**Hand-over after the visit to the spraying contractor**

The customer sprays small and steep fields that a tractor cannot enter. He flies his own machines every day in season and mends them himself. He wants a battery-powered quadcopter that sprays crops and carries 5 litres (5 kg) of liquid. Other contractors want the same, so plan for 100 a year.

What he needs:
- 12 minutes in the air with a full tank, on one charge.
- Full thrust at least 1.5 times the full take-off weight, for gusts on slopes.
- A 44.4 V supply from the packs he already charges: six cells, 22.2 V, 12 Ah, up to 71 x 61 x 184 mm and 1.5 kg each.
- At least 1 litre a minute, at up to 3.5 bar, over a strip at least 2.5 m wide.
- One person loads it: 15 kg at most with packs and an empty tank. It must stow in a space 750 mm long, wide and high, without tools.
- Rough landings: three times the full take-off weight, shared by both sides of the landing gear.
- Work at 0 to 40 °C in dust and in its own spray mist, which carries pesticide and liquid fertiliser. It is wiped down, not hosed.
- Whatever a knock breaks must be changed in the field within 30 minutes with hand tools, from a small box of spares.
- An electrical fault in the spraying gear must not end the flight. If the radio link is lost, it lands by itself.

Our shop has mills, lathes, sheet laser and press brake, welding, plastic printing, vacuum forming, a router and an electronics bench. Outside firms mould, cast, forge, extrude, stamp and coat for us. Nobody here or among our suppliers lays up carbon fibre.

**Design reasoning**

**What the craft must lift, and for how long**

Without carbon laminate the frame is aluminium. I budget 11 kg with packs, but this could grow to 12.5 kg, so I size for 17.5 kg at take-off. That is 172 N, or 43 N a rotor.

Two of the customer's packs in series give 44.4 V and 2 x 22.2 x 12 = 533 Wh. Twelve minutes at an estimated 2,250 W takes 450 Wh, or 84% of it.

That power depends on propeller size. At equal thrust it rises roughly as the diameter falls. Propellers of 460 mm would need about 2,740 W and empty the packs in 11.7 minutes. I choose 560 mm. Neighbouring rotor centres are 846 mm apart, which leaves about 285 mm between tips.

**Rotors that need no gearbox**

A propeller hovers at about 3,700 rpm on 1.26 N m. At 5,000 rpm it takes 2.33 N m and should lift 77 N. A frameless outrunner of 130 rpm/V gives 1.45 N m continuously and 2.6 N m at its peak. On 44.4 V it would run at 5,770 rpm unloaded, so at 5,000 rpm about 6 V is left for losses in packs, leads and windings. A reducer would add wear and bring nothing.

Each rotor runs on two 10 x 22 x 6 mm bearings. The 60 A drive sits on the pod's aluminium cover, in the downwash.

**Folding 1.2 m between motors into 750 mm**

Arms that swing sideways would cross. Neighbouring hinges are 317 mm apart and each arm is 384 mm long, so two arms on one side would have to lie at different heights. Arms that fold down use the height that the legs need anyway. Folded, the pods hang 25 mm above the ground.

The downward fold also suits the load. Full thrust gives 77 x 0.384 = 29.6 N m at the hinge and presses the socket's heel against the fork. The contact lies about 21 mm above the pin, so it carries 1.4 kN over some 60 mm², or 23 MPa. The sprung latch pin only holds the arm's weight. Disc springs and phenolic washers add an estimated 5.3 N m of friction against 3.5 N m of weight, so an unlatched arm should not drop.

A hand pushing a folded pod with 20 N puts 20 x 384 / 12 = 640 N on the fold stop. This gets its own 6 mm piece, because the plate's edge is only 2 mm thick.

The arm is 25 x 1.5 mm 6061 tube. At the socket's mouth it sees 77 x 0.333 = 25.6 N m, or 42 MPa. Two 2 mm 7075 plates, 36 mm apart, hold the forks between them. The couple of about 32 N m becomes 0.85 kN in each plate, shared by four M3 screws.

**Getting the spray wide enough**

Nozzles under the rotors would save two booms, but they would be only about 850 mm apart, and their hoses would cross the arm hinges. Two booms put the tips 1,637 mm apart. The booms are 16 x 1 mm tube and fold upward on friction joints. Open, each rests on its bracket's floor. Folded, it leans 14° past upright against a wall.

The bought diaphragm pump is rated at 2.5 L/min and 3.5 bar. The two fan tips pass about 0.6 L/min each at 3 bar. Hose of 8 mm outside and 5 mm bore runs from the sump through pump, flowmeter and tee to both nozzles.

**Where 5 kg of liquid and 3 kg of packs go**

Packs laid flat under the tank would take 61 mm of the height that the sump, flowmeter and pump use. I stand one on each side, between the legs, and give the tank the middle. The liquid's centre is about 50 mm ahead of the body's centre, so emptying moves the balance by 5 x 50 / 17.5 = 14 mm. Against rotors 423 mm fore and aft that is about 3% of trim.

The tank is rotomoulded HDPE, which stands the chemicals and comes out as one hollow piece with its threaded neck.

**Landing on rough ground**

Three times the weight is 515 N, or 129 N a leg. The legs are 18 x 1 mm 7075 tube, splayed 20°, and put the skids 509 mm apart. At the socket's mouth the lever is 136 mm, which gives 17.5 N m and 81 MPa. The drilled section lower down sees about 65 MPa. Foam sleeves, and end plugs of the same 30 mm, meet the ground.

**Making 100 a year**

Hinges, motor mounts and leg sockets are milled, because 400 of each do not repay a casting tool. Round motor parts are turned, and plates are laser-cut. Shell and canopy are vacuum-formed ASA over simple tools, which asks for draft and open undersides.

Brackets that join tubes at odd angles are sintered PA12. They need no tool, but want thicker walls, and 0.2 mm of play where they enclose a tube.

Blades are the exception. Their thin twisted section must repeat closely for balance, so both hands are injection-moulded in PA6-GF30, 400 of each a year.

**Power that does not fail all at once**

A potted board puts the packs in series and feeds every branch through its own fuse: 50 A for each motor, which peaks at 36 A, and 3 A for the pump. A main fuse could stop all four motors, so there is none. A short in the packs' leads could then start a fire, so each pack has a 200 A fuse on its top, where the plus lead starts. The motors' peak of 4 x 36 = 144 A is 72% of its rating, so it blows only on a dead short. That it breaks one at the 50.4 V of two full packs is to be tested.

A twisted 12 AWG pair and a signal lead run inside each arm. They cross above the hinge pin, and a loop behind the fork has at least 22 mm of slack, of which folding takes 18. Neighbouring arms' leads are mirrored on the board so that their field opposes that of the packs at the compass.

**Building and mending it**

Leg sockets, plug cradles, forks and the safety switch go on the lower plate first, then the upper plate. Tank, pack holders, pump and booms follow, then the arms. The shell and the board come next. Each arm's leads are fed from the body into the open pod, where the drive is plugged on before the cover closes. Controller tray, canopy, propellers and packs come last.

To change an arm, the owner removes four thumb screws, the canopy and the tray, unplugs the leads and takes out the latch and hinge pins. Arms fit any corner; only the light's colour, the propeller's hand and the drive's sense of rotation differ.

**Check against the brief**

- **5 litres:** met on an estimated 6.8 L to the brim.
- **12 minutes:** calculated at 84% of the charge, or 88% at 18 kg; to be tested. What the packs still give at 0 °C has to be worked out first.
- **Thrust reserve:** 4 x 77 / 172 = 1.8 on estimated thrust, or 1.7 if leads and hoses bring the craft to 18 kg; to be tested. Carbon would give more, and this is the price of aluminium.
- **Packs and supply:** met in size and voltage. The pocket is 72 x 65 mm, and the supply is 44.4 V. The packs must carry the craft's 150 A plug with its data lead, and the fuse, which our bench solders into the plus lead. For packs with other plugs the need is missed. Which plug he has, whether it and the packs themselves carry 144 A and where an adapter lead can hang must be worked out. The adapter leads then have to be tested, and so do the landing and the compass without pack data.
- **1 L/min at up to 3.5 bar:** not shown yet. The two tips pass 1 L/min from about 2.1 bar, but a diaphragm pump seldom gives its rated flow at its rated pressure. Its flow from 2.1 to 3.5 bar must be read from the maker's curve before release.
- **2.5 m strip:** to be tested, as downwash decides it.
- **15 kg:** met on the estimate of 11 to 13 kg with leads and hoses; to be weighed.
- **Stowing:** met, at about 625 long, 665 wide and 665 mm high, with no tools.
- **Landing:** the leg tubes hold by calculation, at 81 MPa against the 500 MPa or so at which 7075-T6 yields. The skids' long free ends, the printed tees and the joints at the plate are to be tested.
- **Mist, dust and heat:** to be tested. The body is open where the arms leave it, so the board and drives are potted, but the bay is not sealed.
- **30-minute repair:** to be timed, and the box of spares to be listed.
- **Spraying fault:** met for the pump's supply, by its own fuse. The flowmeter and the pump's command core are wired to the flight controller, so a short in either lead is to be tested. The command core shares a cable with the pump's 44.4 V, so an isolator on the potted board parts it from the controller. A limiter on the same board holds the flowmeter's supply to 0.1 A, so a short there cannot pull down the controller's 5 V.
- **Lost link:** the flight controller lands the craft; to be tested.

Two weak spots stay open. Four rotors cannot spare one, so a failed motor brings the craft down. The flight controller therefore holds it inside a boundary 30 m from people, which leaves some edges unsprayed; the customer must still be asked whether that serves him. It also keeps it to 5 m/s and to 10 m above the field, whose heights are stored with the boundary. A plain fall from there down a 30° slope lasts 1.8 s and carries it 9 m. But in the 0.3 s until the controller cuts them, the other three rotors can add 231 / 11 x 0.3 = 6.3 m/s to an empty craft, which then travels about 28 m. That ends only 2 m short of people, on estimates and without wind or position error, so the boundary must be recalculated with both. The cut within 0.3 s is to be tested. On a slope the wreck can slide on beyond the 28 m, so nobody may be downhill of the craft until the slide is tested too. The battery plugs are the only hard disconnect. Hands come near the propellers there, so the drives stay blocked until a safety switch under the nose is pressed. It lies about 100 mm below the propellers and 210 mm clear of their circles, and is ignored in flight. Once the craft has landed and its motors stand, the controller blocks the drives again. Whether this block is enough without a second disconnect is for the risk assessment to settle.

The model that follows does not show these changes yet:
- The red lights belong on the left arms and the green on the right; they are drawn the other way round.
- Release waits for the adapter leads if his packs have other plugs.

design.py (build123d, millimetres) builds the pieces and their assembly, and ends with product, the parts list, where each made piece names the folder of its shop programs. Its other words: bodies: what moves as one, the first standing still; joins: how the copies of a body hold; joints: a tree, each at 0 in the pose drawn; holds_by: the pair that keeps a setting, or hand, or load; stops: copies that meet at the end of a range; springs: their two ends; cables: drawn only; order: each copy with the way it comes from, and how far; show: about six seconds of the product at work; comes_out: pulls right out; carries: the load of its use; yearly: how many are made in a year; spec: the ratings, loads, sizes and flows of such a product; drives: what moves each axis; tools: tool points with their payload; balances: it walks, flies, swims or balances. Part 1 of 4:

FILE: design.py
"""Crop-spraying quadcopter, 5 litres: four folding arms, two spray booms, twelve cells."""
import functools
from math import cos, pi, radians, sin, sqrt, tan

from build123d import *


# ---- Threads and standard parts
PITCH = {2.5: 0.45, 3: 0.5, 4: 0.7, 5: 0.8, 8: 1.25}
CLEAR = {2.5: 2.9, 3: 3.4, 4: 4.5, 5: 5.5}
CAP_HEAD = {3: (5.5, 3, 2.5), 4: (7, 4, 3)}  # ISO 4762: head, height, key
BUTTON_HEAD = {2.5: (4.7, 1.4, 1.5), 3: (5.7, 1.65, 2), 4: (7.6, 2.2, 2.5), 5: (9.5, 2.75, 3), 6: (10.5, 3.3, 4)}  # ISO 7380
LOCKNUT = {3: (5.5, 2.4, 4), 4: (7, 3.2, 5), 5: (8, 4.7, 6.2), 6: (10, 5.2, 7)}  # ISO 10511: flats, hexagon, height
WASHER = {3: (3.2, 7, 0.5), 8: (8.4, 16, 1)}  # nylon: bore, outside, thickness
STEEL_WASHER = {4: (4.3, 12, 1.6), 5: (5.3, 10, 1)}  # DIN 7349 and ISO 7089
FRICTION_WASHER = (6.4, 12, 1)  # phenolic fabric laminate, friction 0.35
E_CLIP, CLIP_T, GROOVE_W = (7, 14), 0.9, 0.95  # DIN 6799: groove and outside
TAPPING_D, TAPPING_PILOT = 2.9, 2.3
STANDOFF_D, STANDOFF_H, CLINCH_NUT = 4.2, 6, (6.3, 1.5, 0.9)  # self-clinching M3; the nut's body, its height and its shank
PORT_D, PORT_PITCH, PORT_DRILL, PORT_GRIP = 9.73, 0.907, 8.8, 8  # the tank's R 1/8 ports: taper threads of ISO 7-1 length, drawn parallel
PUSH_IN_D, PUSH_IN_L, HOSE_ENTERS = 14, 12, 3  # push-in ports for 8 mm hose; their collet and full depth are left out
POWER_TIE, LEAD_TIE = (4.8, 1.3, (8, 7.9, 5.6)), (2.5, 1, (5, 4.7, 3.6))  # cable ties: width, thickness, head
MAIN_LEAD, ARM_LEAD, PHASE_LEAD, PUMP_LEAD, THIN_LEAD, SIGNAL_LEAD = 6.3, 4.4, 3, 5, 2.5, 3  # 8, 12 and 16 AWG silicone wire, and three sheathed cables
LEAD, SMALL_LEAD = 0.5, 0.3  # lead-in chamfers
FIT = 0.1  # play of a tube in its milled clamp
PRINT_FIT = 0.2  # and in a printed one
SLIT, PRINT_SLIT = 1.5, 2.5
SAW_D = 40  # the slits run out at the slitting saw's radius

# ---- Body
PLATE_T, PLATE_Z, PLATE_GAP, PLATE_INSET = 2, 440, 36, 6
FLOOR_Z = PLATE_Z + PLATE_T
UPPER_Z = FLOOR_Z + PLATE_GAP
NOSE, TAIL, WAIST = (-168, 60), (160, 50), (50, 128)
EAR_ROOT, EAR_TIP = (178, 36), (246, 22)  # along and across an arm
SHELL_Z, SHELL_T, SHELL_DRAFT, SHELL_CORNER, SHELL_EDGE = 435, 1.5, 4, 12, 5
DECK_Z = UPPER_Z + STANDOFF_H + SHELL_T
SHELL_H, EAR_LIP = DECK_Z - SHELL_Z, 7.5
HATCH = (210, 164, 30)  # opening in the deck: length, width, corner
SHELL_SCREWS = [(x, y) for x in (-40, 40) for y in (-91, 91)]
THUMB_R = 170
SEAL_T, SEAL_HOLE = 4, (250, 200, 50)
SHELL_REST, CANOPY_REST = (4.3, 8, STANDOFF_H - PLATE_T), (3.2, 7, 2.5)  # nylon spacers; the canopy's hold its seal squeezed by a third
CANOPY_Z = DECK_Z + CANOPY_REST[2]
CANOPY_T, CANOPY_R, CANOPY_INSET = 1.6, 16, 9
CANOPY_FACETS = [(-152, 46, -22), (-95, 104, -22), (70, 104, -22), (150, 44, -22),
                 (-118, 30, 17), (-68, 56, 19), (30, 60, 9), (115, 34, -2)]  # corners under the rounding
SPACER_D, SPACER_THREAD, SPACER_BREAK = 7, 9, 0.3
SPACERS = [(fore * x, side * y) for x, y in ((28, 114), (122, 66)) for fore in (-1, 1) for side in (-1, 1)]
POWER_HOLES, POWER_GROMMET = [(0, -77), (0, 77)], (25, 19, 31)  # hole, bore, flange
GROMMET_LIP = 2
LEAD_HOLES, LEAD_GROMMET = [(x, y) for x in (-42, 42) for y in (-64, 64)], (12, 6, 16)
SERVICE_HOLE, UPPER_WINDOW, UPPER_WINDOW_X, KEY_HOLE = (176, 136, 24), (36, 76, 12), 128, 6  # in the upper plate
TRAY_Z, TRAY_ARMS = UPPER_Z + PLATE_T, ((204, 56), (26, 160))  # the tray lifts off the service hole
TRAY_SCREW_AT, TRAY_END = (96, 30), (12, 72)
TRAY_SCREWS = [*[(fore * TRAY_SCREW_AT[0], side * TRAY_SCREW_AT[1]) for fore in (-1, 1) for side in (-1, 1)], (0, -74), (0, 74)]

# ---- Electronics
BOARD, BOARD_T, BOARD_HOLE, PACK_WIRE_HOLE, DRIVE_WIRE_HOLE = (110, 90, 5), 2.4, 3.2, 4.4, 3.75
BOARD_Z = PLATE_Z + STANDOFF_H
BOARD_SCREWS = [(x, y) for x in (-50, 50) for y in (-12, 12)]
PACK_PAD, DRIVE_PAD, PAD_STEP = (0, 37), (36, 28), 11  # middle of each pair of wire pads, and their distance
PUMP_PAD, SIGNAL_PAD, MODULE_PAD, SMALL_STEP = (-20, -30), (-18, -18), (38, 0), 4.2  # pads of the small leads
CAPACITORS, CAPACITOR_D = [(-28, 6), (18, -14)], 12.5
SURGE_FUSE, ARM_FUSE, PUMP_FUSE, MODULE_FUSE = (-5, 20), (29.5, 22), (-9, -22), (32, 8)
SURGE_DIODE, RAIL_LAMP = (13, 12), [(-40, 4), (-40, -2)]  # the lamp: its resistor and its LED
FLOW_PAD, FLOW_LIMITER, PUMP_ISOLATOR = (-20, 36), (-20, 28), (-18, -24)  # they keep a short in the spraying gear from the controller
ARM_FUSES = [(fore * ARM_FUSE[0], side * ARM_FUSE[1]) for fore, side in ((1, 1), (-1, 1), (-1, -1), (1, -1))]
CHIPS = [([SURGE_FUSE, *ARM_FUSES], (5.5, 7.5, 1.4)), ([PUMP_FUSE], (3, 6.5, 1.4)), ([MODULE_FUSE], (6.5, 3, 1.4)),
         ([SURGE_DIODE], (8.5, 6.5, 2.6)), (RAIL_LAMP, (2, 4, 1)), ([FLOW_LIMITER], (3, 3, 1.3)), ([PUMP_ISOLATOR], (3, 6, 2.1))]  # places, size
POT_WALL, POT_PLAY, POT_UNDER, POT_OVER, POT_WELL = 1.2, 1, 1.8, 3.5, 7  # the potting round, under and over the board; its screws lie in wells
PAD, PAD_T = (44, 32, 4), 2  # foam pads
CONTROLLER, RECEIVER, POWER_MODULE = (62, 46, 17), (44, 32, 10), (50, 38, 14)
GNSS_D, GNSS_H = 50, 14
GNSS_X, RECEIVER_X, POWER_MODULE_X = -102, 70, 108
STAND_X, STAND_FOOT, STAND_H, STAND_T, STAND_SCREW_Y = -84, (16, 28), 18, 2.5, 9  # lifts the compass into the canopy's crown, away from the current
STAND_SCREWS = [(STAND_X, side * STAND_SCREW_Y) for side in (1, -1)]
ARM_PLUG, ARM_PLUG_POLE, ARM_PLUG_AT = (15.5, 8, 12), 3.6, (-128, 0, 15)  # each half of an XT60 plug; its place from an arm's pivot
CRADLE_WALL, CRADLE_ARM, CRADLE_BARB, CRADLE_LEAD_IN, CRADLE_FOOT, CRADLE_PEG_D = 2, (12, 1.5), 0.5, 0.8, (15, 7), 3
CRADLE_SCREW_X, CRADLE_PEG_X = 12, 4  # outward from the plug's middle: both lie clear of the leg socket under the plate
CRADLE_HOLES = [(ARM_PLUG_AT[0] + x, 0) for x in (CRADLE_SCREW_X, CRADLE_PEG_X)]
SERVICE_LOOP = 30  # how far the arm's leads bow aside behind the fork: 22 of slack at least, of which a fold takes 18

# ---- Nose camera and lamp
WINDOW_W, WINDOW_H, WINDOW_PLAY, WINDOW_RIM, WINDOW_DEEP, BEZEL_WALL = 104, 40, 0.5, 4, 14, 3
BEZEL_SCREWS = [(-147, -36), (-147, 36)]
CAMERA, LENS_D, LENS_Y, CAMERA_Z, CAMERA_SCREW_Y = (14, 58, 24), 10, 15, 457, 25
LAMP_X, LAMP_Z, LAMP_HEAD, LAMP_D, LAMP_L = -136, 421, (33, 26), 22, 96
LAMP_CLAMP_X, LAMP_SCREW_Y = -72, 17
SWITCH_AT, SWITCH = (-122, 32), (12, 17, 2.5, 16)  # the safety switch: sleeve, head, the head's height, length above it

# ---- Arms and hinges
ARM_ANGLES = (45, 135, 225, 315)  # rear right, front right, front left, rear left
DIHEDRAL = 6
FOLD = 90 + DIHEDRAL  # a folded arm hangs plumb
PIVOT_R, PIVOT_UP, PIVOT_D = 224, 7, 6
PIVOT_Z = FLOOR_Z + PIVOT_UP
ARM_L, TUBE_UP = 384, 8.5  # pivot to motor axis, and to the tube's axis
ARM_D, ARM_WALL = 25, 1.5
FORK_BACK, FORK_FACE, FORK_W, FORK_GAP, CHEEK_LEAD = -46, -20, 40, 28, 0.8
FORK_SCREWS = [(x, y) for x in (-41, -25) for y in (-15, 15)]
FORK_THREAD = 7
FORK_WINDOW, FORK_SLOT, FORK_SLOT_Z = (20, 26, 4.5), (18, 3.2), (8, 14)
STOP_T, STOP_NOSE, STOP_RIM, STOP_SETBACK = 6, 16, 4, 1  # the fold stop under the plate, and how far the plate ends behind its nose
HEEL_TOP, HEEL_FROM, ROOF_Z, ROOF_X, RAMP_END = 27.5, 17, 30.5, (-1, -11), -6  # the roof's back corner swings under the lip of the shell's ear
TONGUE_W, CHANNEL_W, CHANNEL_END, WIRE_BORE, HINGE_PLAY = 27, 19, 5, 18, 0.05
WASHER_SEAT = FRICTION_WASHER[2] - (FORK_GAP - HINGE_PLAY - TONGUE_W) / 2
HINGE_PIN, HINGE_PIN_HEAD, HINGE_THREAD = (5.97, 40), (10, 4.5, 3), (5, 9.5)  # ISO 7379 shoulder screw 6 x 40
# Nested disc springs squeeze the fork, so the friction washers hold an unlatched arm against its weight
DISC, DISC_CONE, DISCS, DISC_SQUEEZE = (6.2, 12.5, 0.7), 0.3, 3, 0.22  # DIN 2093 A
HINGE_NUT_SEAT = (10.5, 1)  # the nut's washer is sunk, so the thread passes the locking ring
PIN_SLEEVE_T, PIN_SLEEVE_L, PIN_SLEEVE_MOUTH, PIN_SLEEVE_GRIP = 1.4, 18, 5, 0.3  # keeps the leads off the pin
CLAMP_R, CLAMP_LUG, CLAMP_SCREW, CLAMP_BLEND = 15.5, (12, 21), 17.5, 5.5  # sleeve, lug's width and reach, screw line, fillet
SAW_OUT, SEAT_D, NUT_SEAT_D = 29.5, 6.5, 8
SOCKET_FROM, SOCKET_TO, SOCKET_SEAT, SOCKET_LUG, SOCKET_SCREWS = 9, 51, 12, 30, (36, 46)
PEG_X, PEG_Y, PEG_HOLE = 23, 15.1, 3.1  # a short screw from each side pegs the tube and ends inside its wall
WIRE_BUSH, PHASE_BUSH, BUSH_GRIP = (15, 21, 5), (9.6, 15, 5), 0.6  # bore, flange, length
LATCH_R, LATCH_ANGLE, LATCH_D, LATCH_NECK, LATCH_TRAVEL = 20.5, 106, 10, 5.6, 4.5
LATCH_AT = (LATCH_R * cos(radians(LATCH_ANGLE)), LATCH_R * sin(radians(LATCH_ANGLE)))
LATCH_POCKET, LATCH_HEAD, LATCH_SHOULDER, LATCH_PLAY = (14, 3), (14, 2), 11, 0.1
SPRING_D, SPRING_WIRE, SPRING_COILS, SPRING_L, SPRING_FREE = 13.5, 1, 3, 12, 19  # presses with 10 N, and 17 N pushed in
SPRING_Y = FORK_W / 2 - LATCH_POCKET[1]

# ---- Motor pods: heights from the tube's axis
POD_R, POD_WALL, POD_DECK, NECK_TO, POD_TO, POD_SEAT = 40, 2, 2.5, -62, -95, -52
POD_LUG, POD_SCREWS, POD_NOTCH, POD_PIN_X, LIGHT_X, LIGHT_D, LIGHT_THREAD = -68, (-73, -89), 6.5, -57, -46, 15, 8
COVER_SCREW_R, POD_BOSS_R, POD_THREAD = 34.5, 4.5, 7
COVER_R, COVER_T, COVER_DISH, COVER_DEEP, COVER_PILOT = 38, 2, 31, 6, 1.5
DRAIN_D, DRAIN_Y = 5, 21
DRIVE, DRIVE_SCREW_X, BULLET = (54, 34, 14), 15, (5.5, 22)  # the drive is a disc with two flats; a mated bullet plug in its sleeve
MOTOR_PILOT, MOTOR_SCREW_R, MOTOR_VENT = (26, 2), 17.5, (12, 29)
# the motor: heights from its base
BASE_R, BASE_T, BASE_BOSS, HUB_D, HUB_TOP = 39, 2.5, 43, 30, 23.5
BEARING = (10, 22, 6)  # 6900
BEARING_SPLIT, BEARING_SHOULDER, BEARING_PLAY = 13.8, 19, 0.03  # the play is the retaining compound's gap
BEARING_WAVE = (17.8, 21.6, 0.3, 1.2)  # wave washer under the upper outer ring, 30 N: bore, outside, sheet, working height
SLEEVE_D, SLEEVE_COLLAR = 13, (18.4, 1, 3)  # the collar centres the sleeve until the shaft is in: diameter, from, to
STATOR_R, STATOR_Z, STATOR_H, STATOR_YOKE, SLOTS, COIL_OUT = 36, 9.5, 12, 22, 24, 3
AIR_GAP, POLES, MAGNET_W = 0.4, 28, 6.4
RING_IN, RING_Z, RING_TOP = 38.7, 4.5, 27.5
BELL_UNDER, BELL_TOP, BELL_HUB_R, BELL_VENT, BELL_VENTS = 25.5, 29.5, 14, (17, 25.5), 6
SHAFT_HEAD, SHAFT_THREAD, END_WASHER = (14, 2), 11, (4.5, 13, 3)
BELL_BORE, SHAFT_PRESS = 11, 0.03
SHAFT_SHORT = 0.3  # the shaft ends short of the lower bearing's face, so the end washer clamps the inner rings
BELL_NOSE_R = 6.8  # bears on the upper bearing's inner ring only
SPIGOT_PLAY = 0.02  # off the radius of a centring spigot

# ---- Propellers: heights from the bell
PROP_D, BLADE_PIVOT, BLADE_ROOT_R, BLADE_T, BLADE_SHANK, BLADE_FOLD = 560, 25, 13, 7, 15, 90
BLADE_L = PROP_D / 2 - BLADE_PIVOT
BLADE_WEB, BLADE_EYE_D, BLADE_BLEND = 4.4, 16, 1  # the root is cored out round a thick eye, which takes 1.3 kN at full speed
GATE_FLAT = 0.6  # on the back of the root: it keeps the gate's vestige off the hub
HUB_NECK_R, HUB_BAR_T, HUB_BAR_TOP, HUB_BORE, HUB_SCREW_Y, HUB_PLATE_T = 14, 4, 13.5, 12, 10, 2
BLADE_WAVE, BLADE_WAVE_GAP = (8.4, 16, 0.5), 0.7  # DIN 137 wave washer: it sets the blade's friction
BLADE_Z = HUB_BAR_TOP + BLADE_WAVE_GAP + WASHER[8][2] + BLADE_T / 2
HUB_TOP_Z = BLADE_Z + BLADE_T / 2 + WASHER[8][2]
BLADE_BUSH_D, BLADE_BUSH_BORE, BUSH_SPIGOT, BUSH_PRESS, BUSH_SHORT = 8, 4.2, 6, 0.03, 0.2  # the bolt clamps hub, bush and plate solid
HUB_PLATE_PLAY = 0.2  # of the bushes' tips in the laser-cut plate
BLADE_ROWS = [(BLADE_SHANK, 2 * BLADE_ROOT_R, 0, BLADE_WEB, BLADE_WEB), (28, 28, 11, 4.4, 2.6), (48, 40, 21, 4.2, 1.2), (76, 52, 22, 4, 1), (115, 51, 17.5, 3.5, 1),
              (160, 43, 14, 3, 1), (205, 33, 11, 2.4, 1), (238, 23, 9, 1.9, 1), (BLADE_L, 12, 8, 1.5, 1)]  # station, chord, pitch angle, thickness, edge
TRAILING_EDGE, UNDERCAMBER = 1, 0.2  # the underside is hollow by this share of the section's bulge
PROP_ANGLES = (140, 70, 110, 20)  # where the propellers stand, from +x
PROP_HANDS = (-1, 1, -1, 1)  # -1 turns clockwise, seen from above

# ---- Landing gear: "along" is measured down a leg from the lower plate
LEG_X, LEG_Y, SPLAY, LEG_D, LEG_WALL, LEG_SEAT = 63, 100, 20, 18, 1, 10
SKID_Z, SKID_D, SKID_L, THIN_WALL = 15, 16, 616, 1
LEG_L = (PLATE_Z - SKID_Z) / cos(radians(SPLAY))
SKID_Y = LEG_Y + LEG_L * sin(radians(SPLAY))
LEG_SOCKET_R, LEG_SOCKET_L, LEG_FLANGE, LEG_SCREW_X = 11.5, 56, (46, 15, 9), 17  # flange: length, inward reach, thickness
LEG_LUG, LEG_PINCH, LEG_PINCH_ALONG, LEG_LUG_FROM, LEG_SAW = (11, 17), 13.5, (38, 50), 32, (26.5, 38)
BRACE_T, BRACE_IN, BRACE_SCREW, BRACE_W, BRACE_THREAD = 8, 56, 46, 7, 7.5
TEE_R, TEE_L, TEE_COLLAR, TEE_FLAT = 11.5, 40, (12, 18, 29), 10.5  # collar: radius, length, height of its middle
PRINT_LUG = 12  # width of a printed clamp's two lugs
SLEEVE_OUT, PLUG_T, PLUG_L = 30, 4, 14
AERIAL_ALONG, AERIAL_OUT, AERIAL_COLLAR, AERIAL_ARM, AERIAL_EYE = 64, 58, (12, 14), 8, 15
AERIAL = (9, 20)  # diameter, length

# ---- Tank
TANK_WALL, TANK_R, SPOUT_R, TANK_Y, TANK_FLOOR, TANK_TOP = 2.2, 12, 9, 122, 165, 322
TANK_FACETS = [(-138, 84, TANK_TOP - TANK_R), (-138, 84, 222), (96, 78, TANK_TOP - TANK_R), (96, 78, 276),
               *[(x, TANK_Y - TANK_R, z) for x in (-62, 62) for z in (TANK_TOP - TANK_R, 272)],
               (-92, 60, TANK_FLOOR + TANK_R), (-46, 60, TANK_FLOOR + TANK_R)]  # corners under the rounding
FILLER, FILLER_LEAN, SPOUT_FLAT = (-210, 0, 323), 11, 45
SPOUT_FACETS = [(-243, 16, 292), (-222, 40, 278), (-157, 38, 229), (-125, 46, 229), (-120, 58, 302)]
FILLER_HOLE, FILLER_H, FILLER_EDGE = 52, 16, 1
FILLER_THREAD, THREAD_RIDGE = (75, 6), (2.2, 3.4, 1.4)  # canister thread S75 x 6, moulded with the tank; its ridge: height, foot, crest
THREAD_FROM, THREAD_TURNS, THREAD_CLOCK, THREAD_PLAY = 3, 1.6, -18, 0.3  # both ends reach past the parting, so the halves draw off
CAP_TURNS = 2  # from tight to free
CAP_D, CAP_DEEP, CAP_TOP, CAP_VENT, CAP_RIBS, CAP_RIB = 90, 14, 5, 4, 6, (6, 2)
CAP_GRIP, CAP_GRIP_R, CAP_GRIPS = 12, CAP_D / 2 + 4.5, 18
GASKET_BORE, GASKET_T, GASKET_SQUEEZE = 60, 3, 1  # closed-cell foam: 60 N squeeze it, 1.5 N m at the cap
TANK_SCREW_X, TANK_SCREW_Z = 44, 302
INSERT_FLATS, INSERT_L, INSERT_FLANGE, INSERT_POCKET = 8, 13, (14, 1), 14  # set hot into blind moulded pockets, so the wall is not pierced
TANK_CLAMP_R, TANK_CLAMP_L, TANK_EAR_T = 12.5, 32, 5
OUTLET_X, OUTLET_Y, OUTLET_D, OUTLET_H, OUTLET_HOLE = -66, 46, 28, 34, 14
OUTLET_BORE, OUTLET_PORT, OUTLET_THREAD, PORT_FACE, PORT_FACE_D = 6, 13, 9.5, 11, 17
BASKET_D, BASKET_FOOT, BASKET_DEEP, BASKET_WALL = 59, 42, 36, 1  # strainer in the filler neck
FITTING_L = 19
CARRIER_T, CARRIER_W, CARRIER_RISE = 8, 24, 12
CARRIER_TOP = TANK_FLOOR - OUTLET_H
FLOWMETER, FLOW_STUB, FLOW_OUT_Y, FLOW_SCREW_Y = (26, 62, 18), (14, 29), 22, 25
FLOWMETER_Z = CARRIER_TOP + CARRIER_RISE

# ---- Packs and their holders: y outward
PACK, PACK_X, PACK_Y, PACK_Z = (71, 61, 184), -3, 196, 80
PACK_TOP, POCKET = PACK_Z + PACK[2], (PACK[0] + 1, PACK[1] + 4)  # a pack swells in its thickness
MONITOR, MONITOR_AT, MONITOR_LEAN, BALANCE_PLUG = (28, 13, 8), (-25.5, 248), 55, (20, 4, 8)  # the balance plug is a seven-way JST XH
PACK_FUSE, PACK_FUSES = (18, 18, 8), [(22, 187), (17.5, -216)]  # flat, so that the plus lead still bends down onto it
HOLDER_WALL, HOLDER_Z, HOLDER_RIM, HOLDER_TOP, HOLDER_WINDOW = 3, 76, 100, 178, (50, 66, 8)
HOLDER_ENDS = {fore: (PACK_X + fore * POCKET[0] / 2, PACK_X + fore * (POCKET[0] / 2 + HOLDER_WALL)) for fore in (-1, 1)}  # inside and outside of each end wall
HOLDER_IN, HOLDER_OUT = (PACK_Y + way * (POCKET[1] / 2 + HOLDER_WALL) for way in (-1, 1))
SADDLE, SADDLE_W, SADDLE_OUT, SADDLE_BOLTS = (202, 290), 22, 13, (218, 274)
BADGE_D, BADGE_Z = 42, 122
STRAP_W, STRAP_T, STRAP_OUT_Z, STRAP_IN_Z, STRAP_LUG_TOP = 20, 1.5, 152, 116, 126
STRAP_BAR, STRAP_GAP, STRAP_LAP = (3, 5), 2.5, 50  # each end goes round a bar that stands off the wall, and back onto itself
CROSS_X, CROSS_Z, CROSS_D, CROSS_WALL, CROSS_END, CROSS_RING_W = 45, 93, 16, 1.5, 282, 22
CROSS_RING, CROSS_BOLTS = (142, 196), (152, 262)
PLUG, PLUG_POLE = (24, 12, 24), 6.5  # each half of a 150 A plug; its contacts snap in once the leads are through the grommet
PLUG_HANGS = [((38, 130, 345), (0, 0, -1), (1, 0, 0)), ((44, -154, 381), (1, -1, -0.8), (1, 1, 0))]  # middle, way to the pack, wide side

# ---- Pump
PUMP_X, PUMP_Y, PUMP_Z, PUMP_D, PUMP_H, PUMP_HEAD = 30, -26, 110, 52, 80, (56, 44)
PUMP_FEET = [(y, z) for y in (-18, 18) for z in (10, 36)]
BUFFER_D, BUFFER_STUD, PUMP_PLATE_T, PUMP_BOLT_Y = 10, 10, 4, 16
PUMP_PLATE_X = PUMP_X + PUMP_HEAD[0] / 2 + BUFFER_D
PUMP_INLET, PUMP_OUTLET, PUMP_SPOUT_L, HOSE_D, HOSE_BORE = (-18, 39), (0, 8), 22, 8, 5
PUMP_SADDLE, PUMP_SHELF, PUMP_SHAFT_D = 13, (103, 107), 6
HOSE_TEE, HOSE_TEE_R, HOSE_TEE_ARM = (94, FLOW_OUT_Y, 114), 7, 20

# ---- Booms: y along the boom from its pivot
BOOM_Y, BOOM_Z, BOOM_RISE, BOOM_SWEEP, BOOM_FOLD = 285, 116, 14, 2, 90
BOOM_D, BOOM_FROM, BOOM_TO, BOOM_PLUG_T = 16, 9, 540, 2
ROOT_W, ROOT_TO, ROOT_BOLT, ROOT_SEAT, BOOM_PIVOT_HOLE = 22, 62, 54, 0.6, 6.2
BRACKET_W, BRACKET_FROM, BRACKET_TO, BRACKET_FLOOR, BRACKET_SEAT, BRACKET_LEAD = 37, 243, 44, 8, 15, 1
BRACKET_BACK = (11, 26)  # thickness and height of the wall that stops the folded boom
BOOM_X = CROSS_X + (BOOM_Y - CROSS_BOLTS[1]) * tan(radians(BOOM_SWEEP))
HOSE_CLIPS, HOSE_CLIP_L, HOSE_DROP, HOSE_CLIP_T, HOSE_CLIP_GRIP = (90, 452), 16, 19, 1.5, 0.4
NOZZLE_Y, NOZZLE_CLAMP_R, NOZZLE_CLAMP_L, NOZZLE_TOP, NOZZLE_GRIP = 527, 13, 24, 11, 10
NOZZLE_D, NOZZLE_L, NOZZLE_INLET, VALVE_D, VALVE_DROP, VALVE_LEAN, NOZZLE_CAP = 15, 58, (15, 22), 22, 30, 25, (25, 19)

LOW, HIGH = (Align.CENTER, Align.CENTER, Align.MIN), (Align.CENTER, Align.CENTER, Align.MAX)
X, Y, Z = Vector(1, 0, 0), Vector(0, 1, 0), Vector(0, 0, 1)


# ---- Features that many pieces share
def aim(at, way):
    """A place whose +z points along way."""
    return Plane(at, z_dir=way).location


def turn(point, angle):
    a = radians(angle)
    return (point[0] * cos(a) - point[1] * sin(a), point[0] * sin(a) + point[1] * cos(a))


def ring_of(radius, count, start=0):
    return [turn((radius, 0), start + 360 * k / count) for k in range(count)]


def turned(profile):
    """A round piece from its half section of (radius, height)."""
    with BuildPart() as piece:
        with BuildSketch(Plane.XZ):
            Polygon(*profile, align=None)
        revolve(axis=Axis.Z)
    return piece.part


def boss(at, way, d, length):
    with Locations(aim(at, way)):
        Cylinder(d / 2, length, align=LOW)


def bore(at, way, d, depth, lead=0):
    mouth = [(d / 2 + lead, 0), (d / 2, lead)] if lead else [(d / 2, 0)]
    add(aim(at, way) * turned([(0, 0), *mouth, (d / 2, depth), (0, depth)]), mode=Mode.SUBTRACT)


def pilot_depth(m, thread):
    return thread + 3 * PITCH[m]


def tapped(at, way, m, thread):
    """A blind thread, with the tap drill's hole and point beyond it."""
    core, depth = (m - PITCH[m]) / 2, pilot_depth(m, thread)
    hole = turned([(0, 0), (m / 2, 0), (m / 2, thread), (core, thread), (core, depth), (0, depth + 0.6 * core)])
    add(aim(at, way) * hole, mode=Mode.SUBTRACT)


def block(xs, ys, zs, mode=Mode.ADD):
    with Locations(tuple(sum(span) / 2 for span in (xs, ys, zs))):
        Box(*(abs(span[1] - span[0]) for span in (xs, ys, zs)), mode=mode)


def across(width):
    return (-width / 2, width / 2)


def faceted(corners, radius):
    """A symmetric body of flat facets with rounded edges, from the corners of its +y half."""
    with BuildPart() as body:
        ConvexPolyhedron([(x, side * y, z) for x, y, z in corners for side in (1, -1)])
        offset(amount=radius, kind=Kind.ARC)
    return body.part


def lugged(radius, lug, blend):
    """Section of a milled clamp: a sleeve with a lug toward +y."""
    with BuildSketch() as section:
        Circle(radius)
        Rectangle(*lug, align=(Align.CENTER, Align.MIN))
        fillet([v for v in section.vertices() if abs(abs(v.X) - lug[0] / 2) < 0.01 and v.Y < lug[1] - 0.1], blend)
    return section.sketch


def saw_cut(plane, start, end):
    """The slit that a slitting saw leaves between two places of its arbor."""
    with BuildSketch(plane) as sweep:
        SlotCenterPoint(tuple((a + b) / 2 for a, b in zip(start, end)), end, SAW_D)
    extrude(sweep.sketch, amount=SLIT / 2, both=True, mode=Mode.SUBTRACT)


def pinch_line(radius):
    return radius + 3


def collar(d, radius, length, lug=10):
    """A printed slit collar along z, with its lugs toward +y and its bolt along x."""
    with BuildPart() as ring:
        Cylinder(radius, length)
        with BuildSketch(Plane.YZ):
            SlotCenterPoint((pinch_line(radius) / 2, 0), (pinch_line(radius), 0), lug)
        extrude(amount=PRINT_LUG / 2, both=True)
        Cylinder((d + PRINT_FIT) / 2, length, mode=Mode.SUBTRACT)
        for way in (1, -1):
            bore((0, 0, way * length / 2), -way * Z, d + PRINT_FIT, 1, LEAD)
        block(across(PRINT_SLIT), (0, 2 * radius), across(length), Mode.SUBTRACT)
        bore((-radius, pinch_line(radius), 0), X, CLEAR[3], 2 * radius)
    return ring.part


def tube(d, wall, length, holes=()):
    """A tube along z with cross holes of (height, way, diameter)."""
    with BuildPart() as piece:
        Cylinder(d / 2, length, align=LOW)
        Cylinder(d / 2 - wall, length, align=LOW, mode=Mode.SUBTRACT)
        for z, way, size in holes:
            bore(Vector(0, 0, z) - way * d / 2, way, size, d)
    return piece.part


def case(size, corner, edge=1.0):
    """The rounded case of a bought unit, standing on z = 0."""
    with BuildPart() as unit:
        with BuildSketch():
            RectangleRounded(size[0], size[1], corner)
        extrude(amount=size[2])
        chamfer(unit.edges().group_by(Axis.Z)[-1], edge)
    return unit.part


def push_in(at, way, length=PUSH_IN_L):
    """A push-in port: its collet grips the hose."""
    r, mouth = PUSH_IN_D / 2, Vector(at) + Vector(way).normalized() * length
    add(aim(at, way) * turned([(0, -2), (r, -2), (r, length - 2.5), (r - 1.5, length - 2.5), (r - 1.5, length), (0, length)]))
    bore(mouth, -Vector(way), HOSE_D + PRINT_FIT, HOSE_ENTERS + 1)
    bore(mouth, -Vector(way), HOSE_BORE, length + 2)


# ---- Body
def body_outline(ears):
    corner = [turn((u, v), 45) for u, v in ((EAR_ROOT[0], -EAR_ROOT[1]), (EAR_TIP[0], -EAR_TIP[1]), EAR_TIP, EAR_ROOT) if ears or u == EAR_ROOT[0]]
    rear = [*corner, WAIST]
    half = [TAIL, *rear, *[(-x, y) for x, y in reversed(rear)], NOSE]
    return half + [(x, -y) for x, y in reversed(half)]


def shell_plan(inset):
    with BuildSketch() as plan:
        Polygon(*body_outline(True), align=None)
        fillet(plan.vertices(), SHELL_CORNER)
        if inset:
            offset(amount=-inset)
    return plan.sketch


def on_arms(points):
    """Points given from an arm's pivot, for all four arms."""
    return [turn((PIVOT_R + u, v), angle) for angle in ARM_ANGLES for u, v in points]


def on_legs():
    return [(fore * LEG_X + x, side * (LEG_Y - y)) for side in (1, -1) for fore in (-1, 1) for x, y in ((-LEG_SCREW_X, 0), (LEG_SCREW_X, 0), (0, BRACE_SCREW))]


THUMB_SCREWS = ring_of(THUMB_R, 4, 45)
LAMP_SCREWS = [(LAMP_CLAMP_X, -LAMP_SCREW_Y), (LAMP_CLAMP_X, LAMP_SCREW_Y)]


def plate_plan(reach):
    with BuildSketch() as plan:
        Polygon(*body_outline(False), align=None)
        offset(amount=-PLATE_INSET, kind=Kind.INTERSECTION)
        with PolarLocations(0, 4, ARM_ANGLES[0]):
            Rectangle(reach, FORK_W, align=(Align.MIN, Align.CENTER))
        fillet(plan.vertices(), 2)
        with Locations(on_arms(FORK_SCREWS) + SPACERS):
            Circle(CLEAR[3] / 2, mode=Mode.SUBTRACT)
    return plan.sketch


def make_lower_plate():
    with BuildPart() as plate:
        with BuildSketch():
            add(plate_plan(PIVOT_R - PIVOT_UP - STOP_SETBACK))
            for places, d in ((on_legs(), CLEAR[4]), (BEZEL_SCREWS + LAMP_SCREWS + on_arms(CRADLE_HOLES), CLEAR[3]), (BOARD_SCREWS, STANDOFF_D),
                              (POWER_HOLES, POWER_GROMMET[0]), (LEAD_HOLES, LEAD_GROMMET[0]), ([SWITCH_AT], SWITCH[0] + PRINT_FIT)):
                with Locations(places):
                    Circle(d / 2, mode=Mode.SUBTRACT)
        extrude(amount=PLATE_T)
    return plate.part


def make_upper_plate():
    with BuildPart() as plate:
        with BuildSketch():
            add(plate_plan(PIVOT_R + FORK_FACE))
            RectangleRounded(*SERVICE_HOLE, mode=Mode.SUBTRACT)
            with GridLocations(2 * UPPER_WINDOW_X, 0, 2, 1):
                RectangleRounded(*UPPER_WINDOW, mode=Mode.SUBTRACT)
            with Locations(SHELL_SCREWS + THUMB_SCREWS + TRAY_SCREWS):
                Circle(STANDOFF_D / 2, mode=Mode.SUBTRACT)
            with Locations([(x, y) for x, y in on_legs() if abs(y) == LEG_Y]):  # a key reaches the leg sockets' screws
                Circle(KEY_HOLE / 2, mode=Mode.SUBTRACT)
        extrude(amount=PLATE_T)
    return plate.part


def make_controller_tray():
    with BuildPart() as tray:
        with BuildSketch() as plan:
            for arm in TRAY_ARMS:
                Rectangle(*arm)
            with GridLocations(2 * TRAY_SCREW_AT[0], 0, 2, 1):
                Rectangle(*TRAY_END)
            fillet(plan.vertices(), 3.5)
            with Locations(TRAY_SCREWS + STAND_SCREWS):
                Circle(CLEAR[3] / 2, mode=Mode.SUBTRACT)
        extrude(amount=PLATE_T)
    return tray.part


def make_plate_spacer():
    with BuildPart() as spacer:
        Cylinder(SPACER_D / 2, PLATE_GAP, align=LOW)
        chamfer(spacer.edges().filter_by(GeomType.CIRCLE), SPACER_BREAK)
        tapped((0, 0, 0), Z, 3, SPACER_THREAD)
        tapped((0, 0, PLATE_GAP), -Z, 3, SPACER_THREAD)
    return spacer.part


@functools.cache
def shell_skin(inset, below=0):
    """The shell as a solid, inset from its outside, and carried on below its rim."""
    with BuildPart() as skin:
        with BuildSketch(Plane.XY.offset(-below)):
            add(shell_plan(inset - below * tan(radians(SHELL_DRAFT))))
        extrude(amount=SHELL_H - inset + below, taper=SHELL_DRAFT)
        fillet(skin.edges().group_by(Axis.Z)[-1], SHELL_EDGE - inset)
    return skin.part


def make_shell():
    with BuildPart() as shell:
        add(shell_skin(0))
        add(shell_skin(SHELL_T, 1), mode=Mode.SUBTRACT)
        with BuildSketch():  # the arms come out under the ears
            with PolarLocations(EAR_ROOT[0], 4, ARM_ANGLES[0]):
                Rectangle(EAR_TIP[0], 3 * EAR_ROOT[1], align=(Align.MIN, Align.CENTER))
        extrude(amount=SHELL_H - EAR_LIP, mode=Mode.SUBTRACT)
        block((NOSE[0] - 10, NOSE[0] + 10), across(WINDOW_W + 2 * WINDOW_PLAY), (0, WINDOW_H + WINDOW_PLAY), Mode.SUBTRACT)
        with BuildSketch(Plane.XY.offset(SHELL_H)):
            RectangleRounded(*HATCH)
            with Locations(SHELL_SCREWS + THUMB_SCREWS):
                Circle(CLEAR[4] / 2)
        extrude(amount=-2 * SHELL_T, mode=Mode.SUBTRACT)
    return shell.part


def canopy_plan():
    with BuildSketch() as plan:
        add(shell_plan(CANOPY_INSET))
        with Locations(THUMB_SCREWS):
            Circle(CLEAR[4] / 2, mode=Mode.SUBTRACT)
    return plan.sketch


def make_canopy():
    with BuildPart() as canopy:
        add(faceted(CANOPY_FACETS, CANOPY_R))
        split(bisect_by=Plane.XY)
        extrude(canopy_plan(), amount=CANOPY_T, dir=Z)
        add(faceted(CANOPY_FACETS, CANOPY_R - CANOPY_T), mode=Mode.SUBTRACT)
    return canopy.part


def make_canopy_seal():
    with BuildPart() as seal:
        with BuildSketch():
            add(canopy_plan())
            RectangleRounded(*SEAL_HOLE, mode=Mode.SUBTRACT)
            with Locations(THUMB_SCREWS):
                Circle((CANOPY_REST[1] + PRINT_FIT) / 2, mode=Mode.SUBTRACT)
        extrude(amount=SEAL_T)
    return seal.part


def make_foam_pad():
    with BuildPart() as pad:
        with BuildSketch():
            RectangleRounded(*PAD)
        extrude(amount=PAD_T)
    return pad.part


def drive_pads(k):
    """Plus and minus pad of an arm's leads: neighbouring arms are mirrored, so that their field cancels the packs' at the compass."""
    apart = turn((0, (-1) ** k * PAD_STEP / 2), ARM_ANGLES[k])
    corner = [size * (1 if part > 0 else -1) for size, part in zip(DRIVE_PAD, turn((1, 0), ARM_ANGLES[k]))]
    return [(corner[0] + sign * apart[0], corner[1] + sign * apart[1]) for sign in (1, -1)]


def make_distribution_board():
    with BuildPart() as board:
        with BuildSketch():
            RectangleRounded(*BOARD)
            with Locations(BOARD_SCREWS):
                Circle(BOARD_HOLE / 2, mode=Mode.SUBTRACT)
            with GridLocations(PAD_STEP, 2 * PACK_PAD[1], 2, 2):
                Circle(PACK_WIRE_HOLE / 2, mode=Mode.SUBTRACT)
            with Locations([pad for k in range(4) for pad in drive_pads(k)]):
                Circle(DRIVE_WIRE_HOLE / 2, mode=Mode.SUBTRACT)
        extrude(amount=BOARD_T)
    return board.part


def pot_plan(beyond):
    with BuildSketch() as plan:
        RectangleRounded(BOARD[0] + 2 * beyond, BOARD[1] + 2 * beyond, BOARD[2] + beyond)
    return plan.sketch


def make_potting_tray():
    """Origin on the board's underside; four sleeves stand on the lower plate, round the standoffs."""
    with BuildPart() as tray:
        with BuildSketch(Plane.XY.offset(-POT_UNDER - POT_WALL)):
            add(pot_plan(POT_PLAY + POT_WALL))
        extrude(amount=POT_WALL + POT_UNDER + BOARD_T + POT_OVER + 0.5)
        with BuildSketch(Plane.XY.offset(-POT_UNDER)):
            add(pot_plan(POT_PLAY))
        extrude(amount=PLATE_GAP, mode=Mode.SUBTRACT)
        for x, y in BOARD_SCREWS:
            boss((x, y, 0), -Z, POT_WELL + 1, BOARD_Z - FLOOR_Z)
            bore((x, y, FLOOR_Z - BOARD_Z), Z, STANDOFF_D + 2 * PRINT_FIT, BOARD_Z - FLOOR_Z, SMALL_LEAD)
    return tray.part


def make_board_potting():
    """Poured once the leads are soldered: it covers every pad, joint and fuse."""
    with BuildPart() as potting:
        with BuildSketch(Plane.XY.offset(-POT_UNDER)):
            add(pot_plan(POT_PLAY))
        extrude(amount=POT_UNDER + BOARD_T + POT_OVER)
        extrude(pot_plan(0), amount=BOARD_T, mode=Mode.SUBTRACT)
        for x, y in BOARD_SCREWS:
            bore((x, y, 0), -Z, POT_WELL + 1, POT_UNDER)
            bore((x, y, BOARD_T), Z, POT_WELL, POT_OVER)
        for x, y in CAPACITORS:
            bore((x, y, BOARD_T), Z, CAPACITOR_D, POT_OVER)
            bore((x, y, 0), -Z, CAPACITOR_D * 0.6, POT_UNDER - 0.5)
        for places, size in CHIPS:
            with Locations(from_above(places, BOARD_T)):
                Box(*size, align=LOW, mode=Mode.SUBTRACT)
    return potting.part


def make_plug_cradle():
    """Keeps an arm's plug mated and takes the pull of its leads. Origin in the middle of the plug."""
    wide, thick, long = ARM_PLUG[0] / 2 + PRINT_FIT / 2, ARM_PLUG[1] / 2, ARM_PLUG[2] + PRINT_FIT
    floor, (arm_l, arm_t) = -PIVOT_UP - ARM_PLUG_AT[2], CRADLE_ARM
    with BuildPart() as cradle:
        block(across(2 * (long + CRADLE_WALL)), across(2 * (wide + arm_t)), (-thick - CRADLE_WALL, thick))
        block(across(2 * long), across(2 * (wide + arm_t)), (-thick, thick), Mode.SUBTRACT)
        chamfer(cradle.edges().filter_by(Axis.Y).group_by(Axis.Z)[-1].sort_by(Axis.X)[1:3], CRADLE_LEAD_IN)
        block(across(4 * long), across(2 * ARM_PLUG_POLE + ARM_LEAD + 0.6), (-ARM_LEAD / 2 - 0.3, thick), Mode.SUBTRACT)
        with BuildSketch(Plane.YZ):  # a snap arm on each side: one catches the plug's square side, whichever way up it lies
            barb = wide - PRINT_FIT / 2 - CRADLE_BARB
            Polygon((wide, -thick), (wide + arm_t, -thick), (wide + arm_t, thick + 2), (wide + 0.5, thick + 2),
                    (barb, thick + 0.4), (barb, thick + 0.1), (wide, thick + 0.1), align=None)
            mirror(about=Plane.YZ)
        extrude(amount=arm_l / 2, both=True)
        with BuildSketch(Plane.XY.offset(floor)):
            with Locations(((CRADLE_SCREW_X + CRADLE_PEG_X) / 2, 0)):
                SlotOverall(*CRADLE_FOOT)
        extrude(amount=-floor - thick - CRADLE_WALL)
        boss((CRADLE_PEG_X, 0, floor), -Z, CRADLE_PEG_D, PLATE_T)
        bore((CRADLE_SCREW_X, 0, floor), Z, TAPPING_PILOT, 10)
    return cradle.part


def make_receiver_stand():
    """Origin on the tray, under the middle of its foot."""
    reach, rib = GNSS_X - STAND_X, STAND_FOOT[0] / 2
    with BuildPart() as stand:
        with BuildSketch():
            RectangleRounded(*STAND_FOOT, 4)
        extrude(amount=STAND_T)
        with BuildSketch(Plane.XY.offset(STAND_H)):
            with Locations((reach, 0)):
                RectangleRounded(*PAD)
        extrude(amount=-STAND_T)
        for side in (1, -1):
            with BuildSketch(Plane.XZ.offset(-side * STAND_SCREW_Y)):
                Polygon((-rib, STAND_T), (rib, STAND_T), (reach + PAD[0] / 2, STAND_H - STAND_T), (reach - rib, STAND_H - STAND_T), align=None)
            extrude(amount=STAND_T / 2, both=True)
            boss((0, side * STAND_SCREW_Y, 0), Z, 7, STAND_H - STAND_T)
            bore((0, side * STAND_SCREW_Y, 0), Z, TAPPING_PILOT, 10)
    return stand.part


BEZEL_BACK = NOSE[0] + WINDOW_DEEP + BEZEL_WALL


def make_camera_bezel():
    """Fills the notch in the nose and shades the camera; drawn where it sits."""
    lean = WINDOW_H * tan(radians(SHELL_DRAFT))
    front, top, lip = NOSE[0] - 1, SHELL_Z + WINDOW_H, NOSE[0] + PLATE_INSET - 1
    with BuildPart() as bezel:
        with BuildSketch(Plane.XZ):
            Polygon((front, SHELL_Z), (lip, SHELL_Z), (lip, FLOOR_Z), (BEZEL_BACK, FLOOR_Z), (BEZEL_BACK, top), (front + lean, top), align=None)
        extrude(amount=WINDOW_W / 2, both=True)
        for x, y in BEZEL_SCREWS:
            block((BEZEL_BACK, x + 4), (y - 4, y + 4), (FLOOR_Z, FLOOR_Z + 11))
            bore((x, y, FLOOR_Z), Z, TAPPING_PILOT, 11)
        with BuildSketch(Plane.YZ.offset(front)):
            with Locations((0, CAMERA_Z)):
                RectangleRounded(WINDOW_W - 2 * WINDOW_RIM, WINDOW_H - 2 * WINDOW_RIM, 6)
        with BuildSketch(Plane.YZ.offset(BEZEL_BACK - BEZEL_WALL)):
            with Locations((0, CAMERA_Z + 1)):
                RectangleRounded(WINDOW_W - 8 * WINDOW_RIM, WINDOW_H - 5 * WINDOW_RIM, 4)
        loft(mode=Mode.SUBTRACT)
        for side in (1, -1):
            bore((BEZEL_BACK, side * LENS_Y, CAMERA_Z), -X, LENS_D + 0.4, 2 * BEZEL_WALL)
            bore((BEZEL_BACK, side * CAMERA_SCREW_Y, CAMERA_Z), -X, CLEAR[2.5], BEZEL_WALL)
    return bezel.part


def make_lamp_clamp():
    """Hangs under the lower plate: origin on the lamp's axis, which runs along z; the plate lies toward -y."""
    drop, radius = PLATE_Z - LAMP_Z, LAMP_D / 2 + 3
    with BuildPart() as clamp:
        add(collar(LAMP_D, radius, 16))
        block(across(2 * LAMP_SCREW_Y + 8), (-drop, -LAMP_D / 2 - 1), across(16))
        for side in (1, -1):
            boss((side * LAMP_SCREW_Y, -drop, 0), Y, 8, 10)
            bore((side * LAMP_SCREW_Y, -drop, 0), Y, TAPPING_PILOT, 10)
    return clamp.part


# ---- Arm hinge: origin on the pivot, x outward
def make_hinge_fork():
    top = PLATE_GAP - PIVOT_UP
    with BuildPart() as fork:
        with BuildSketch(Plane.XZ) as side:
            Polygon((FORK_BACK, -PIVOT_UP), (PIVOT_UP, -PIVOT_UP), (PIVOT_UP, 1), (3, top), (FORK_BACK, top), align=None)
            fillet(side.vertices().group_by(Axis.Y)[0].sort_by(Axis.X)[-1], PIVOT_UP)
            fillet(side.vertices().group_by(Axis.Y)[-1].sort_by(Axis.X)[-1], 8)
            with Locations([((FORK_BACK + FORK_FACE) / 2, z) for z in FORK_SLOT_Z]):
                SlotOverall(*FORK_SLOT, mode=Mode.SUBTRACT)
        extrude(amount=FORK_W / 2, both=True)
        block((FORK_FACE, PIVOT_UP), across(FORK_GAP), (-PIVOT_UP, top), Mode.SUBTRACT)
        with BuildSketch(Plane.XY.offset(-PIVOT_UP)):  # lead-in for the socket's washers
            Polygon(*[(PIVOT_UP - back, side * (FORK_GAP / 2 + CHEEK_LEAD - back)) for side, back in ((1, 0), (1, CHEEK_LEAD), (-1, CHEEK_LEAD), (-1, 0))], align=None)
        extrude(amount=PLATE_GAP, dir=Z, mode=Mode.SUBTRACT)
        with BuildSketch(Plane.YZ.offset(FORK_BACK)):  # way for the wires
            with Locations((0, PLATE_GAP / 2 - PIVOT_UP)):
                RectangleRounded(*FORK_WINDOW)
        extrude(amount=FORK_FACE - FORK_BACK, mode=Mode.SUBTRACT)
        bore((0, FORK_W / 2, 0), -Y, PIVOT_D, FORK_W, SMALL_LEAD)
        bore((0, -FORK_W / 2, 0), Y, *HINGE_NUT_SEAT)
        bore((LATCH_AT[0], FORK_W / 2, LATCH_AT[1]), -Y, LATCH_D, FORK_W)
        bore((LATCH_AT[0], FORK_W / 2, LATCH_AT[1]), -Y, *LATCH_POCKET, SMALL_LEAD)
        for x, y in FORK_SCREWS:
            tapped((x, y, top), -Z, 3, FORK_THREAD)
            tapped((x, y, -PIVOT_UP), Z, 3, FORK_THREAD)
    return fork.part

def make_fold_stop():
    """Lies under the lower plate, on the fork's screws; the folded arm's sleeve rests on its nose."""
    (back, _), *_, (front, side) = FORK_SCREWS
    half = [(-PIVOT_UP, STOP_NOSE / 2), (front + STOP_RIM, side + STOP_RIM), (back - STOP_RIM, side + STOP_RIM), (back - STOP_RIM, side - STOP_RIM)]
    with BuildPart() as stop:
        with BuildSketch() as plan:
            Polygon(*half, (front - STOP_RIM, side - STOP_RIM), (front - STOP_RIM, STOP_RIM - side), *[(x, -y) for x, y in reversed(half)], align=None)
            fillet([v for v in plan.vertices() if v.X == front - STOP_RIM], CLAMP_BLEND)
            fillet([v for v in plan.vertices() if min(abs(v.X - x) for x, _ in half) < 0.01], STOP_RIM - 1)
            with Locations(FORK_SCREWS):
                Circle(CLEAR[3] / 2, mode=Mode.SUBTRACT)
        extrude(amount=STOP_T)
    return stop.part


def latch_way(width):
    """The arc along which the latch pin leaves the socket as the arm folds."""
    with BuildSketch(Plane.XZ) as way:
        with BuildLine():
            arc = CenterArc((0, 0), LATCH_R, LATCH_ANGLE - DIHEDRAL, FOLD + 10)
        SlotArc(arc, width)
    return way.sketch


def make_hinge_socket():
    top, under = TUBE_UP + CLAMP_R, TUBE_UP - CLAMP_R
    heel_top = (HEEL_TOP + FORK_FACE * sin(radians(DIHEDRAL))) / cos(radians(DIHEDRAL))
    inward = LATCH_R / sqrt(FORK_FACE ** 2 + HEEL_FROM ** 2)
    heel = [(FORK_FACE, heel_top), (FORK_FACE, HEEL_FROM), (FORK_FACE * inward, HEEL_FROM * inward), (-LATCH_R, 0), (-LATCH_R, RAMP_END)]
    latch = turn(LATCH_AT, -DIHEDRAL)
    with BuildPart() as socket:
        # The tongue: its heel bears on the fork under thrust. The pushed latch pin rides on its cheek through the whole fold, and drops into the eye by itself
        with BuildSketch(Plane.XZ):
            Polygon((0, -PIVOT_UP), (SOCKET_FROM, -PIVOT_UP), (SOCKET_FROM, top + 1), *[(x, ROOF_Z) for x in ROOF_X], *[turn(p, -DIHEDRAL) for p in heel], align=None)
        extrude(amount=TONGUE_W / 2, both=True)
        block((2 * FORK_FACE, CHANNEL_END), across(CHANNEL_W), (2 * under, 2 * top), Mode.SUBTRACT)
        with BuildSketch(Plane((SOCKET_FROM, 0, TUBE_UP), -Y, X)):
            add(lugged(CLAMP_R, CLAMP_LUG, CLAMP_BLEND))
        extrude(amount=SOCKET_TO - SOCKET_FROM)
        with BuildSketch(Plane.XZ):
            with Locations((SOCKET_LUG, under)):
                RectangleRounded(SOCKET_LUG, CLAMP_R, CLAMP_BLEND, align=Align.MAX)
        extrude(amount=CLAMP_R, both=True, mode=Mode.SUBTRACT)
        bore((SOCKET_TO, 0, TUBE_UP), -X, ARM_D + FIT, SOCKET_TO - SOCKET_SEAT, LEAD)
        bore((SOCKET_SEAT, 0, TUBE_UP), -X, WIRE_BORE, SOCKET_SEAT - CHANNEL_END)
        saw_cut(Plane.XZ, (SOCKET_TO + SAW_D, TUBE_UP - SAW_OUT), (SOCKET_SCREWS[0], TUBE_UP - SAW_OUT))
        for x in SOCKET_SCREWS:
            at = Vector(x, 0, TUBE_UP - CLAMP_SCREW)
            bore(at + Y * CLAMP_LUG[0] / 2, Y, SEAT_D, CLAMP_R)
            bore(at, Y, CLEAR[3], CLAMP_R)
            bore(at, -Y, 3, CLAMP_R)
        bore((0, -TONGUE_W, 0), Y, PIVOT_D, 2 * TONGUE_W)
        for way in (Y, -Y):
            bore(way * TONGUE_W / 2, -way, FRICTION_WASHER[1] + 0.2, WASHER_SEAT)
            bore((PEG_X, 0, TUBE_UP), way, 3, CLAMP_R)
            bore(Vector(PEG_X, 0, TUBE_UP) + way * PEG_Y, way, NUT_SEAT_D, 2)
        extrude(latch_way(LATCH_D + 0.6), amount=TONGUE_W, dir=Y, mode=Mode.SUBTRACT)  # this cheek passes freely
        extrude(latch_way(LATCH_NECK + 0.4), amount=TONGUE_W, dir=-Y, mode=Mode.SUBTRACT)  # this one only over the pin's neck
        bore((latch[0], -TONGUE_W / 2, latch[1]), Y, LATCH_D + FIT, TONGUE_W / 2, SMALL_LEAD)
    return socket.part


def clipped_end(d, groove):
    """The end of a pin that passes the fork and takes an E-clip: z runs across the fork."""
    side, r = -FORK_W / 2, d / 2
    return [(0, side - 3 + CENTRE_HOLE), (CENTRE_HOLE * tan(radians(30)), side - 3), (r - LEAD, side - 3), (r, side - 3 + LEAD),
            (r, side - GROOVE_W), (groove / 2, side - GROOVE_W), (groove / 2, side), (r, side)]


CENTRE_HOLE = 1.8
NECK_FROM, NECK_TO_Y = -TONGUE_W / 2 + LATCH_TRAVEL - 0.3, CHANNEL_W / 2
LATCH_PIN_R, LATCH_TOP = (LATCH_D - LATCH_PLAY) / 2, SPRING_Y + SPRING_L + LATCH_HEAD[1]
LATCH_PROFILE = [*clipped_end(2 * LATCH_PIN_R, E_CLIP[0]), (LATCH_PIN_R, NECK_FROM), (LATCH_NECK / 2, NECK_FROM), (LATCH_NECK / 2, NECK_TO_Y), (LATCH_PIN_R, NECK_TO_Y),
                 (LATCH_PIN_R, SPRING_Y + LATCH_TRAVEL), (LATCH_SHOULDER / 2, SPRING_Y + LATCH_TRAVEL), (LATCH_SHOULDER / 2, SPRING_Y + SPRING_L),
                 (LATCH_HEAD[0] / 2, SPRING_Y + SPRING_L), (LATCH_HEAD[0] / 2, LATCH_TOP - LEAD), (LATCH_HEAD[0] / 2 - LEAD, LATCH_TOP), (0, LATCH_TOP)]


def make_pin_sleeve():
    """Snaps over the hinge pin from above, between the socket's cheeks."""
    r = (HINGE_PIN[0] - PIN_SLEEVE_GRIP) / 2
    with BuildPart() as sleeve:
        with BuildSketch(Plane.XZ):
            Circle(r + PIN_SLEEVE_T)
            Circle(r, mode=Mode.SUBTRACT)
            Rectangle(PIN_SLEEVE_MOUTH, PIVOT_D, align=(Align.CENTER, Align.MAX), mode=Mode.SUBTRACT)
        extrude(amount=PIN_SLEEVE_L / 2, both=True)
    return sleeve.part


def make_latch_pin():
    return turned(LATCH_PROFILE)


def make_latch_spring():
    return tube(SPRING_D, SPRING_WIRE, SPRING_L)


ARM_TUBE_L = ARM_L + POD_SEAT - SOCKET_SEAT
ARM_HOLES, ARM_PIN_AT = [(PEG_X - SOCKET_SEAT, Y, PEG_HOLE)], ARM_L + POD_PIN_X - SOCKET_SEAT


def make_arm_tube():
    with BuildPart() as arm:
        add(tube(ARM_D, ARM_WALL, ARM_TUBE_L, ARM_HOLES))
        bore((-ARM_D / 2, 0, ARM_PIN_AT), X, PEG_HOLE, ARM_D / 2)  # keeps the motor upright
    return arm.part


# ---- Motor pod: origin where the tube's axis meets the motor's
COVER_SCREWS, MOTOR_SCREWS = ring_of(COVER_SCREW_R, 4, 45), ring_of(MOTOR_SCREW_R, 4, 45)
MOTOR_VENTS = ring_of(MOTOR_VENT[1], 4)


def make_motor_mount():
    notch = sum(POD_SCREWS) / 2
    with BuildPart() as mount:
        with BuildSketch() as plan:
            Circle(POD_R)
            Rectangle(-NECK_TO, 2 * CLAMP_R, align=(Align.MAX, Align.CENTER))
            fillet([v for v in plan.vertices() if NECK_TO + 1 < v.X < 0 and abs(v.Y) > 1], CLAMP_BLEND)
        extrude(amount=CLAMP_R, both=True)
        with BuildSketch(Plane((NECK_TO, 0, 0), Z, -X)):
            add(lugged(CLAMP_R, CLAMP_LUG, CLAMP_BLEND))
        extrude(amount=NECK_TO - POD_TO)
        with BuildSketch():
            with Locations((POD_LUG, CLAMP_R)):
                RectangleRounded(CLAMP_R, CLAMP_R, CLAMP_BLEND, align=Align.MIN)
            with Locations((notch, CLAMP_R + 0.5)):
                RectangleRounded(POD_NOTCH, CLAMP_R, POD_NOTCH / 2 - 0.05, align=(Align.CENTER, Align.MIN))
        extrude(amount=CLAMP_R, both=True, mode=Mode.SUBTRACT)
        with BuildSketch(Plane.XY.offset(-CLAMP_R)) as room:  # room for the drive
            Circle(POD_R - POD_WALL)
            with Locations(COVER_SCREWS):
                Circle(POD_BOSS_R, mode=Mode.SUBTRACT)
            fillet([v for v in room.vertices() if abs(v.Y) > 1 and abs(Vector(v).length - POD_R + POD_WALL) < 0.01], CLAMP_BLEND)
        extrude(amount=2 * CLAMP_R - POD_DECK, mode=Mode.SUBTRACT)
        with BuildSketch():
            with Locations(MOTOR_SCREWS):
                Circle(CLEAR[4] / 2)
            with Locations(MOTOR_VENTS):
                Circle(MOTOR_VENT[0] / 2)
        extrude(amount=CLAMP_R, mode=Mode.SUBTRACT)
        bore((0, 0, CLAMP_R), -Z, MOTOR_PILOT[0], POD_DECK, LEAD)
        bore((POD_TO, 0, 0), X, ARM_D + FIT, POD_SEAT - POD_TO, LEAD)
        bore((POD_SEAT, 0, 0), X, WIRE_BORE, -POD_SEAT - POD_R + 8)
        saw_cut(Plane.XY, (POD_TO - SAW_D, SAW_OUT), (notch, SAW_OUT))
        for x in POD_SCREWS:
            bore((x, CLAMP_SCREW, CLAMP_LUG[0] / 2), Z, SEAT_D, CLAMP_R)
            bore((x, CLAMP_SCREW, 0), Z, CLEAR[3], CLAMP_R)
            bore((x, CLAMP_SCREW, 0), -Z, 3, CLAMP_R)
        bore((POD_PIN_X, 0, 0), Z, 3, CLAMP_R)
        bore((LIGHT_X, 0, 0), -Z, LIGHT_THREAD, CLAMP_R)
        for x, y in COVER_SCREWS:
            tapped((x, y, -CLAMP_R), Z, 3, POD_THREAD)
    return mount.part


COVER_PILOT_R = COVER_SCREW_R - POD_BOSS_R - 0.1
COVER_PROFILE = [(0, -COVER_DEEP), (COVER_DISH - 1.5, -COVER_DEEP), (COVER_DISH, -COVER_DEEP + 1.5), (COVER_DISH, -COVER_T), (COVER_R - LEAD, -COVER_T), (COVER_R, -COVER_T + LEAD),
                 (COVER_R, 0), (COVER_PILOT_R, 0), (COVER_PILOT_R, COVER_PILOT - LEAD), (COVER_PILOT_R - LEAD, COVER_PILOT), (COVER_PILOT_R - 2, COVER_PILOT),
                 (COVER_PILOT_R - 2, COVER_T - COVER_DEEP), (0, COVER_T - COVER_DEEP)]
COVER_HOLES = [*[(at, CLEAR[3]) for at in COVER_SCREWS], *[((side * DRIVE_SCREW_X, 0), CLEAR[3]) for side in (1, -1)],
               *[((x, side * DRAIN_Y), DRAIN_D) for side in (1, -1) for x in (-8, 0, 8)]]
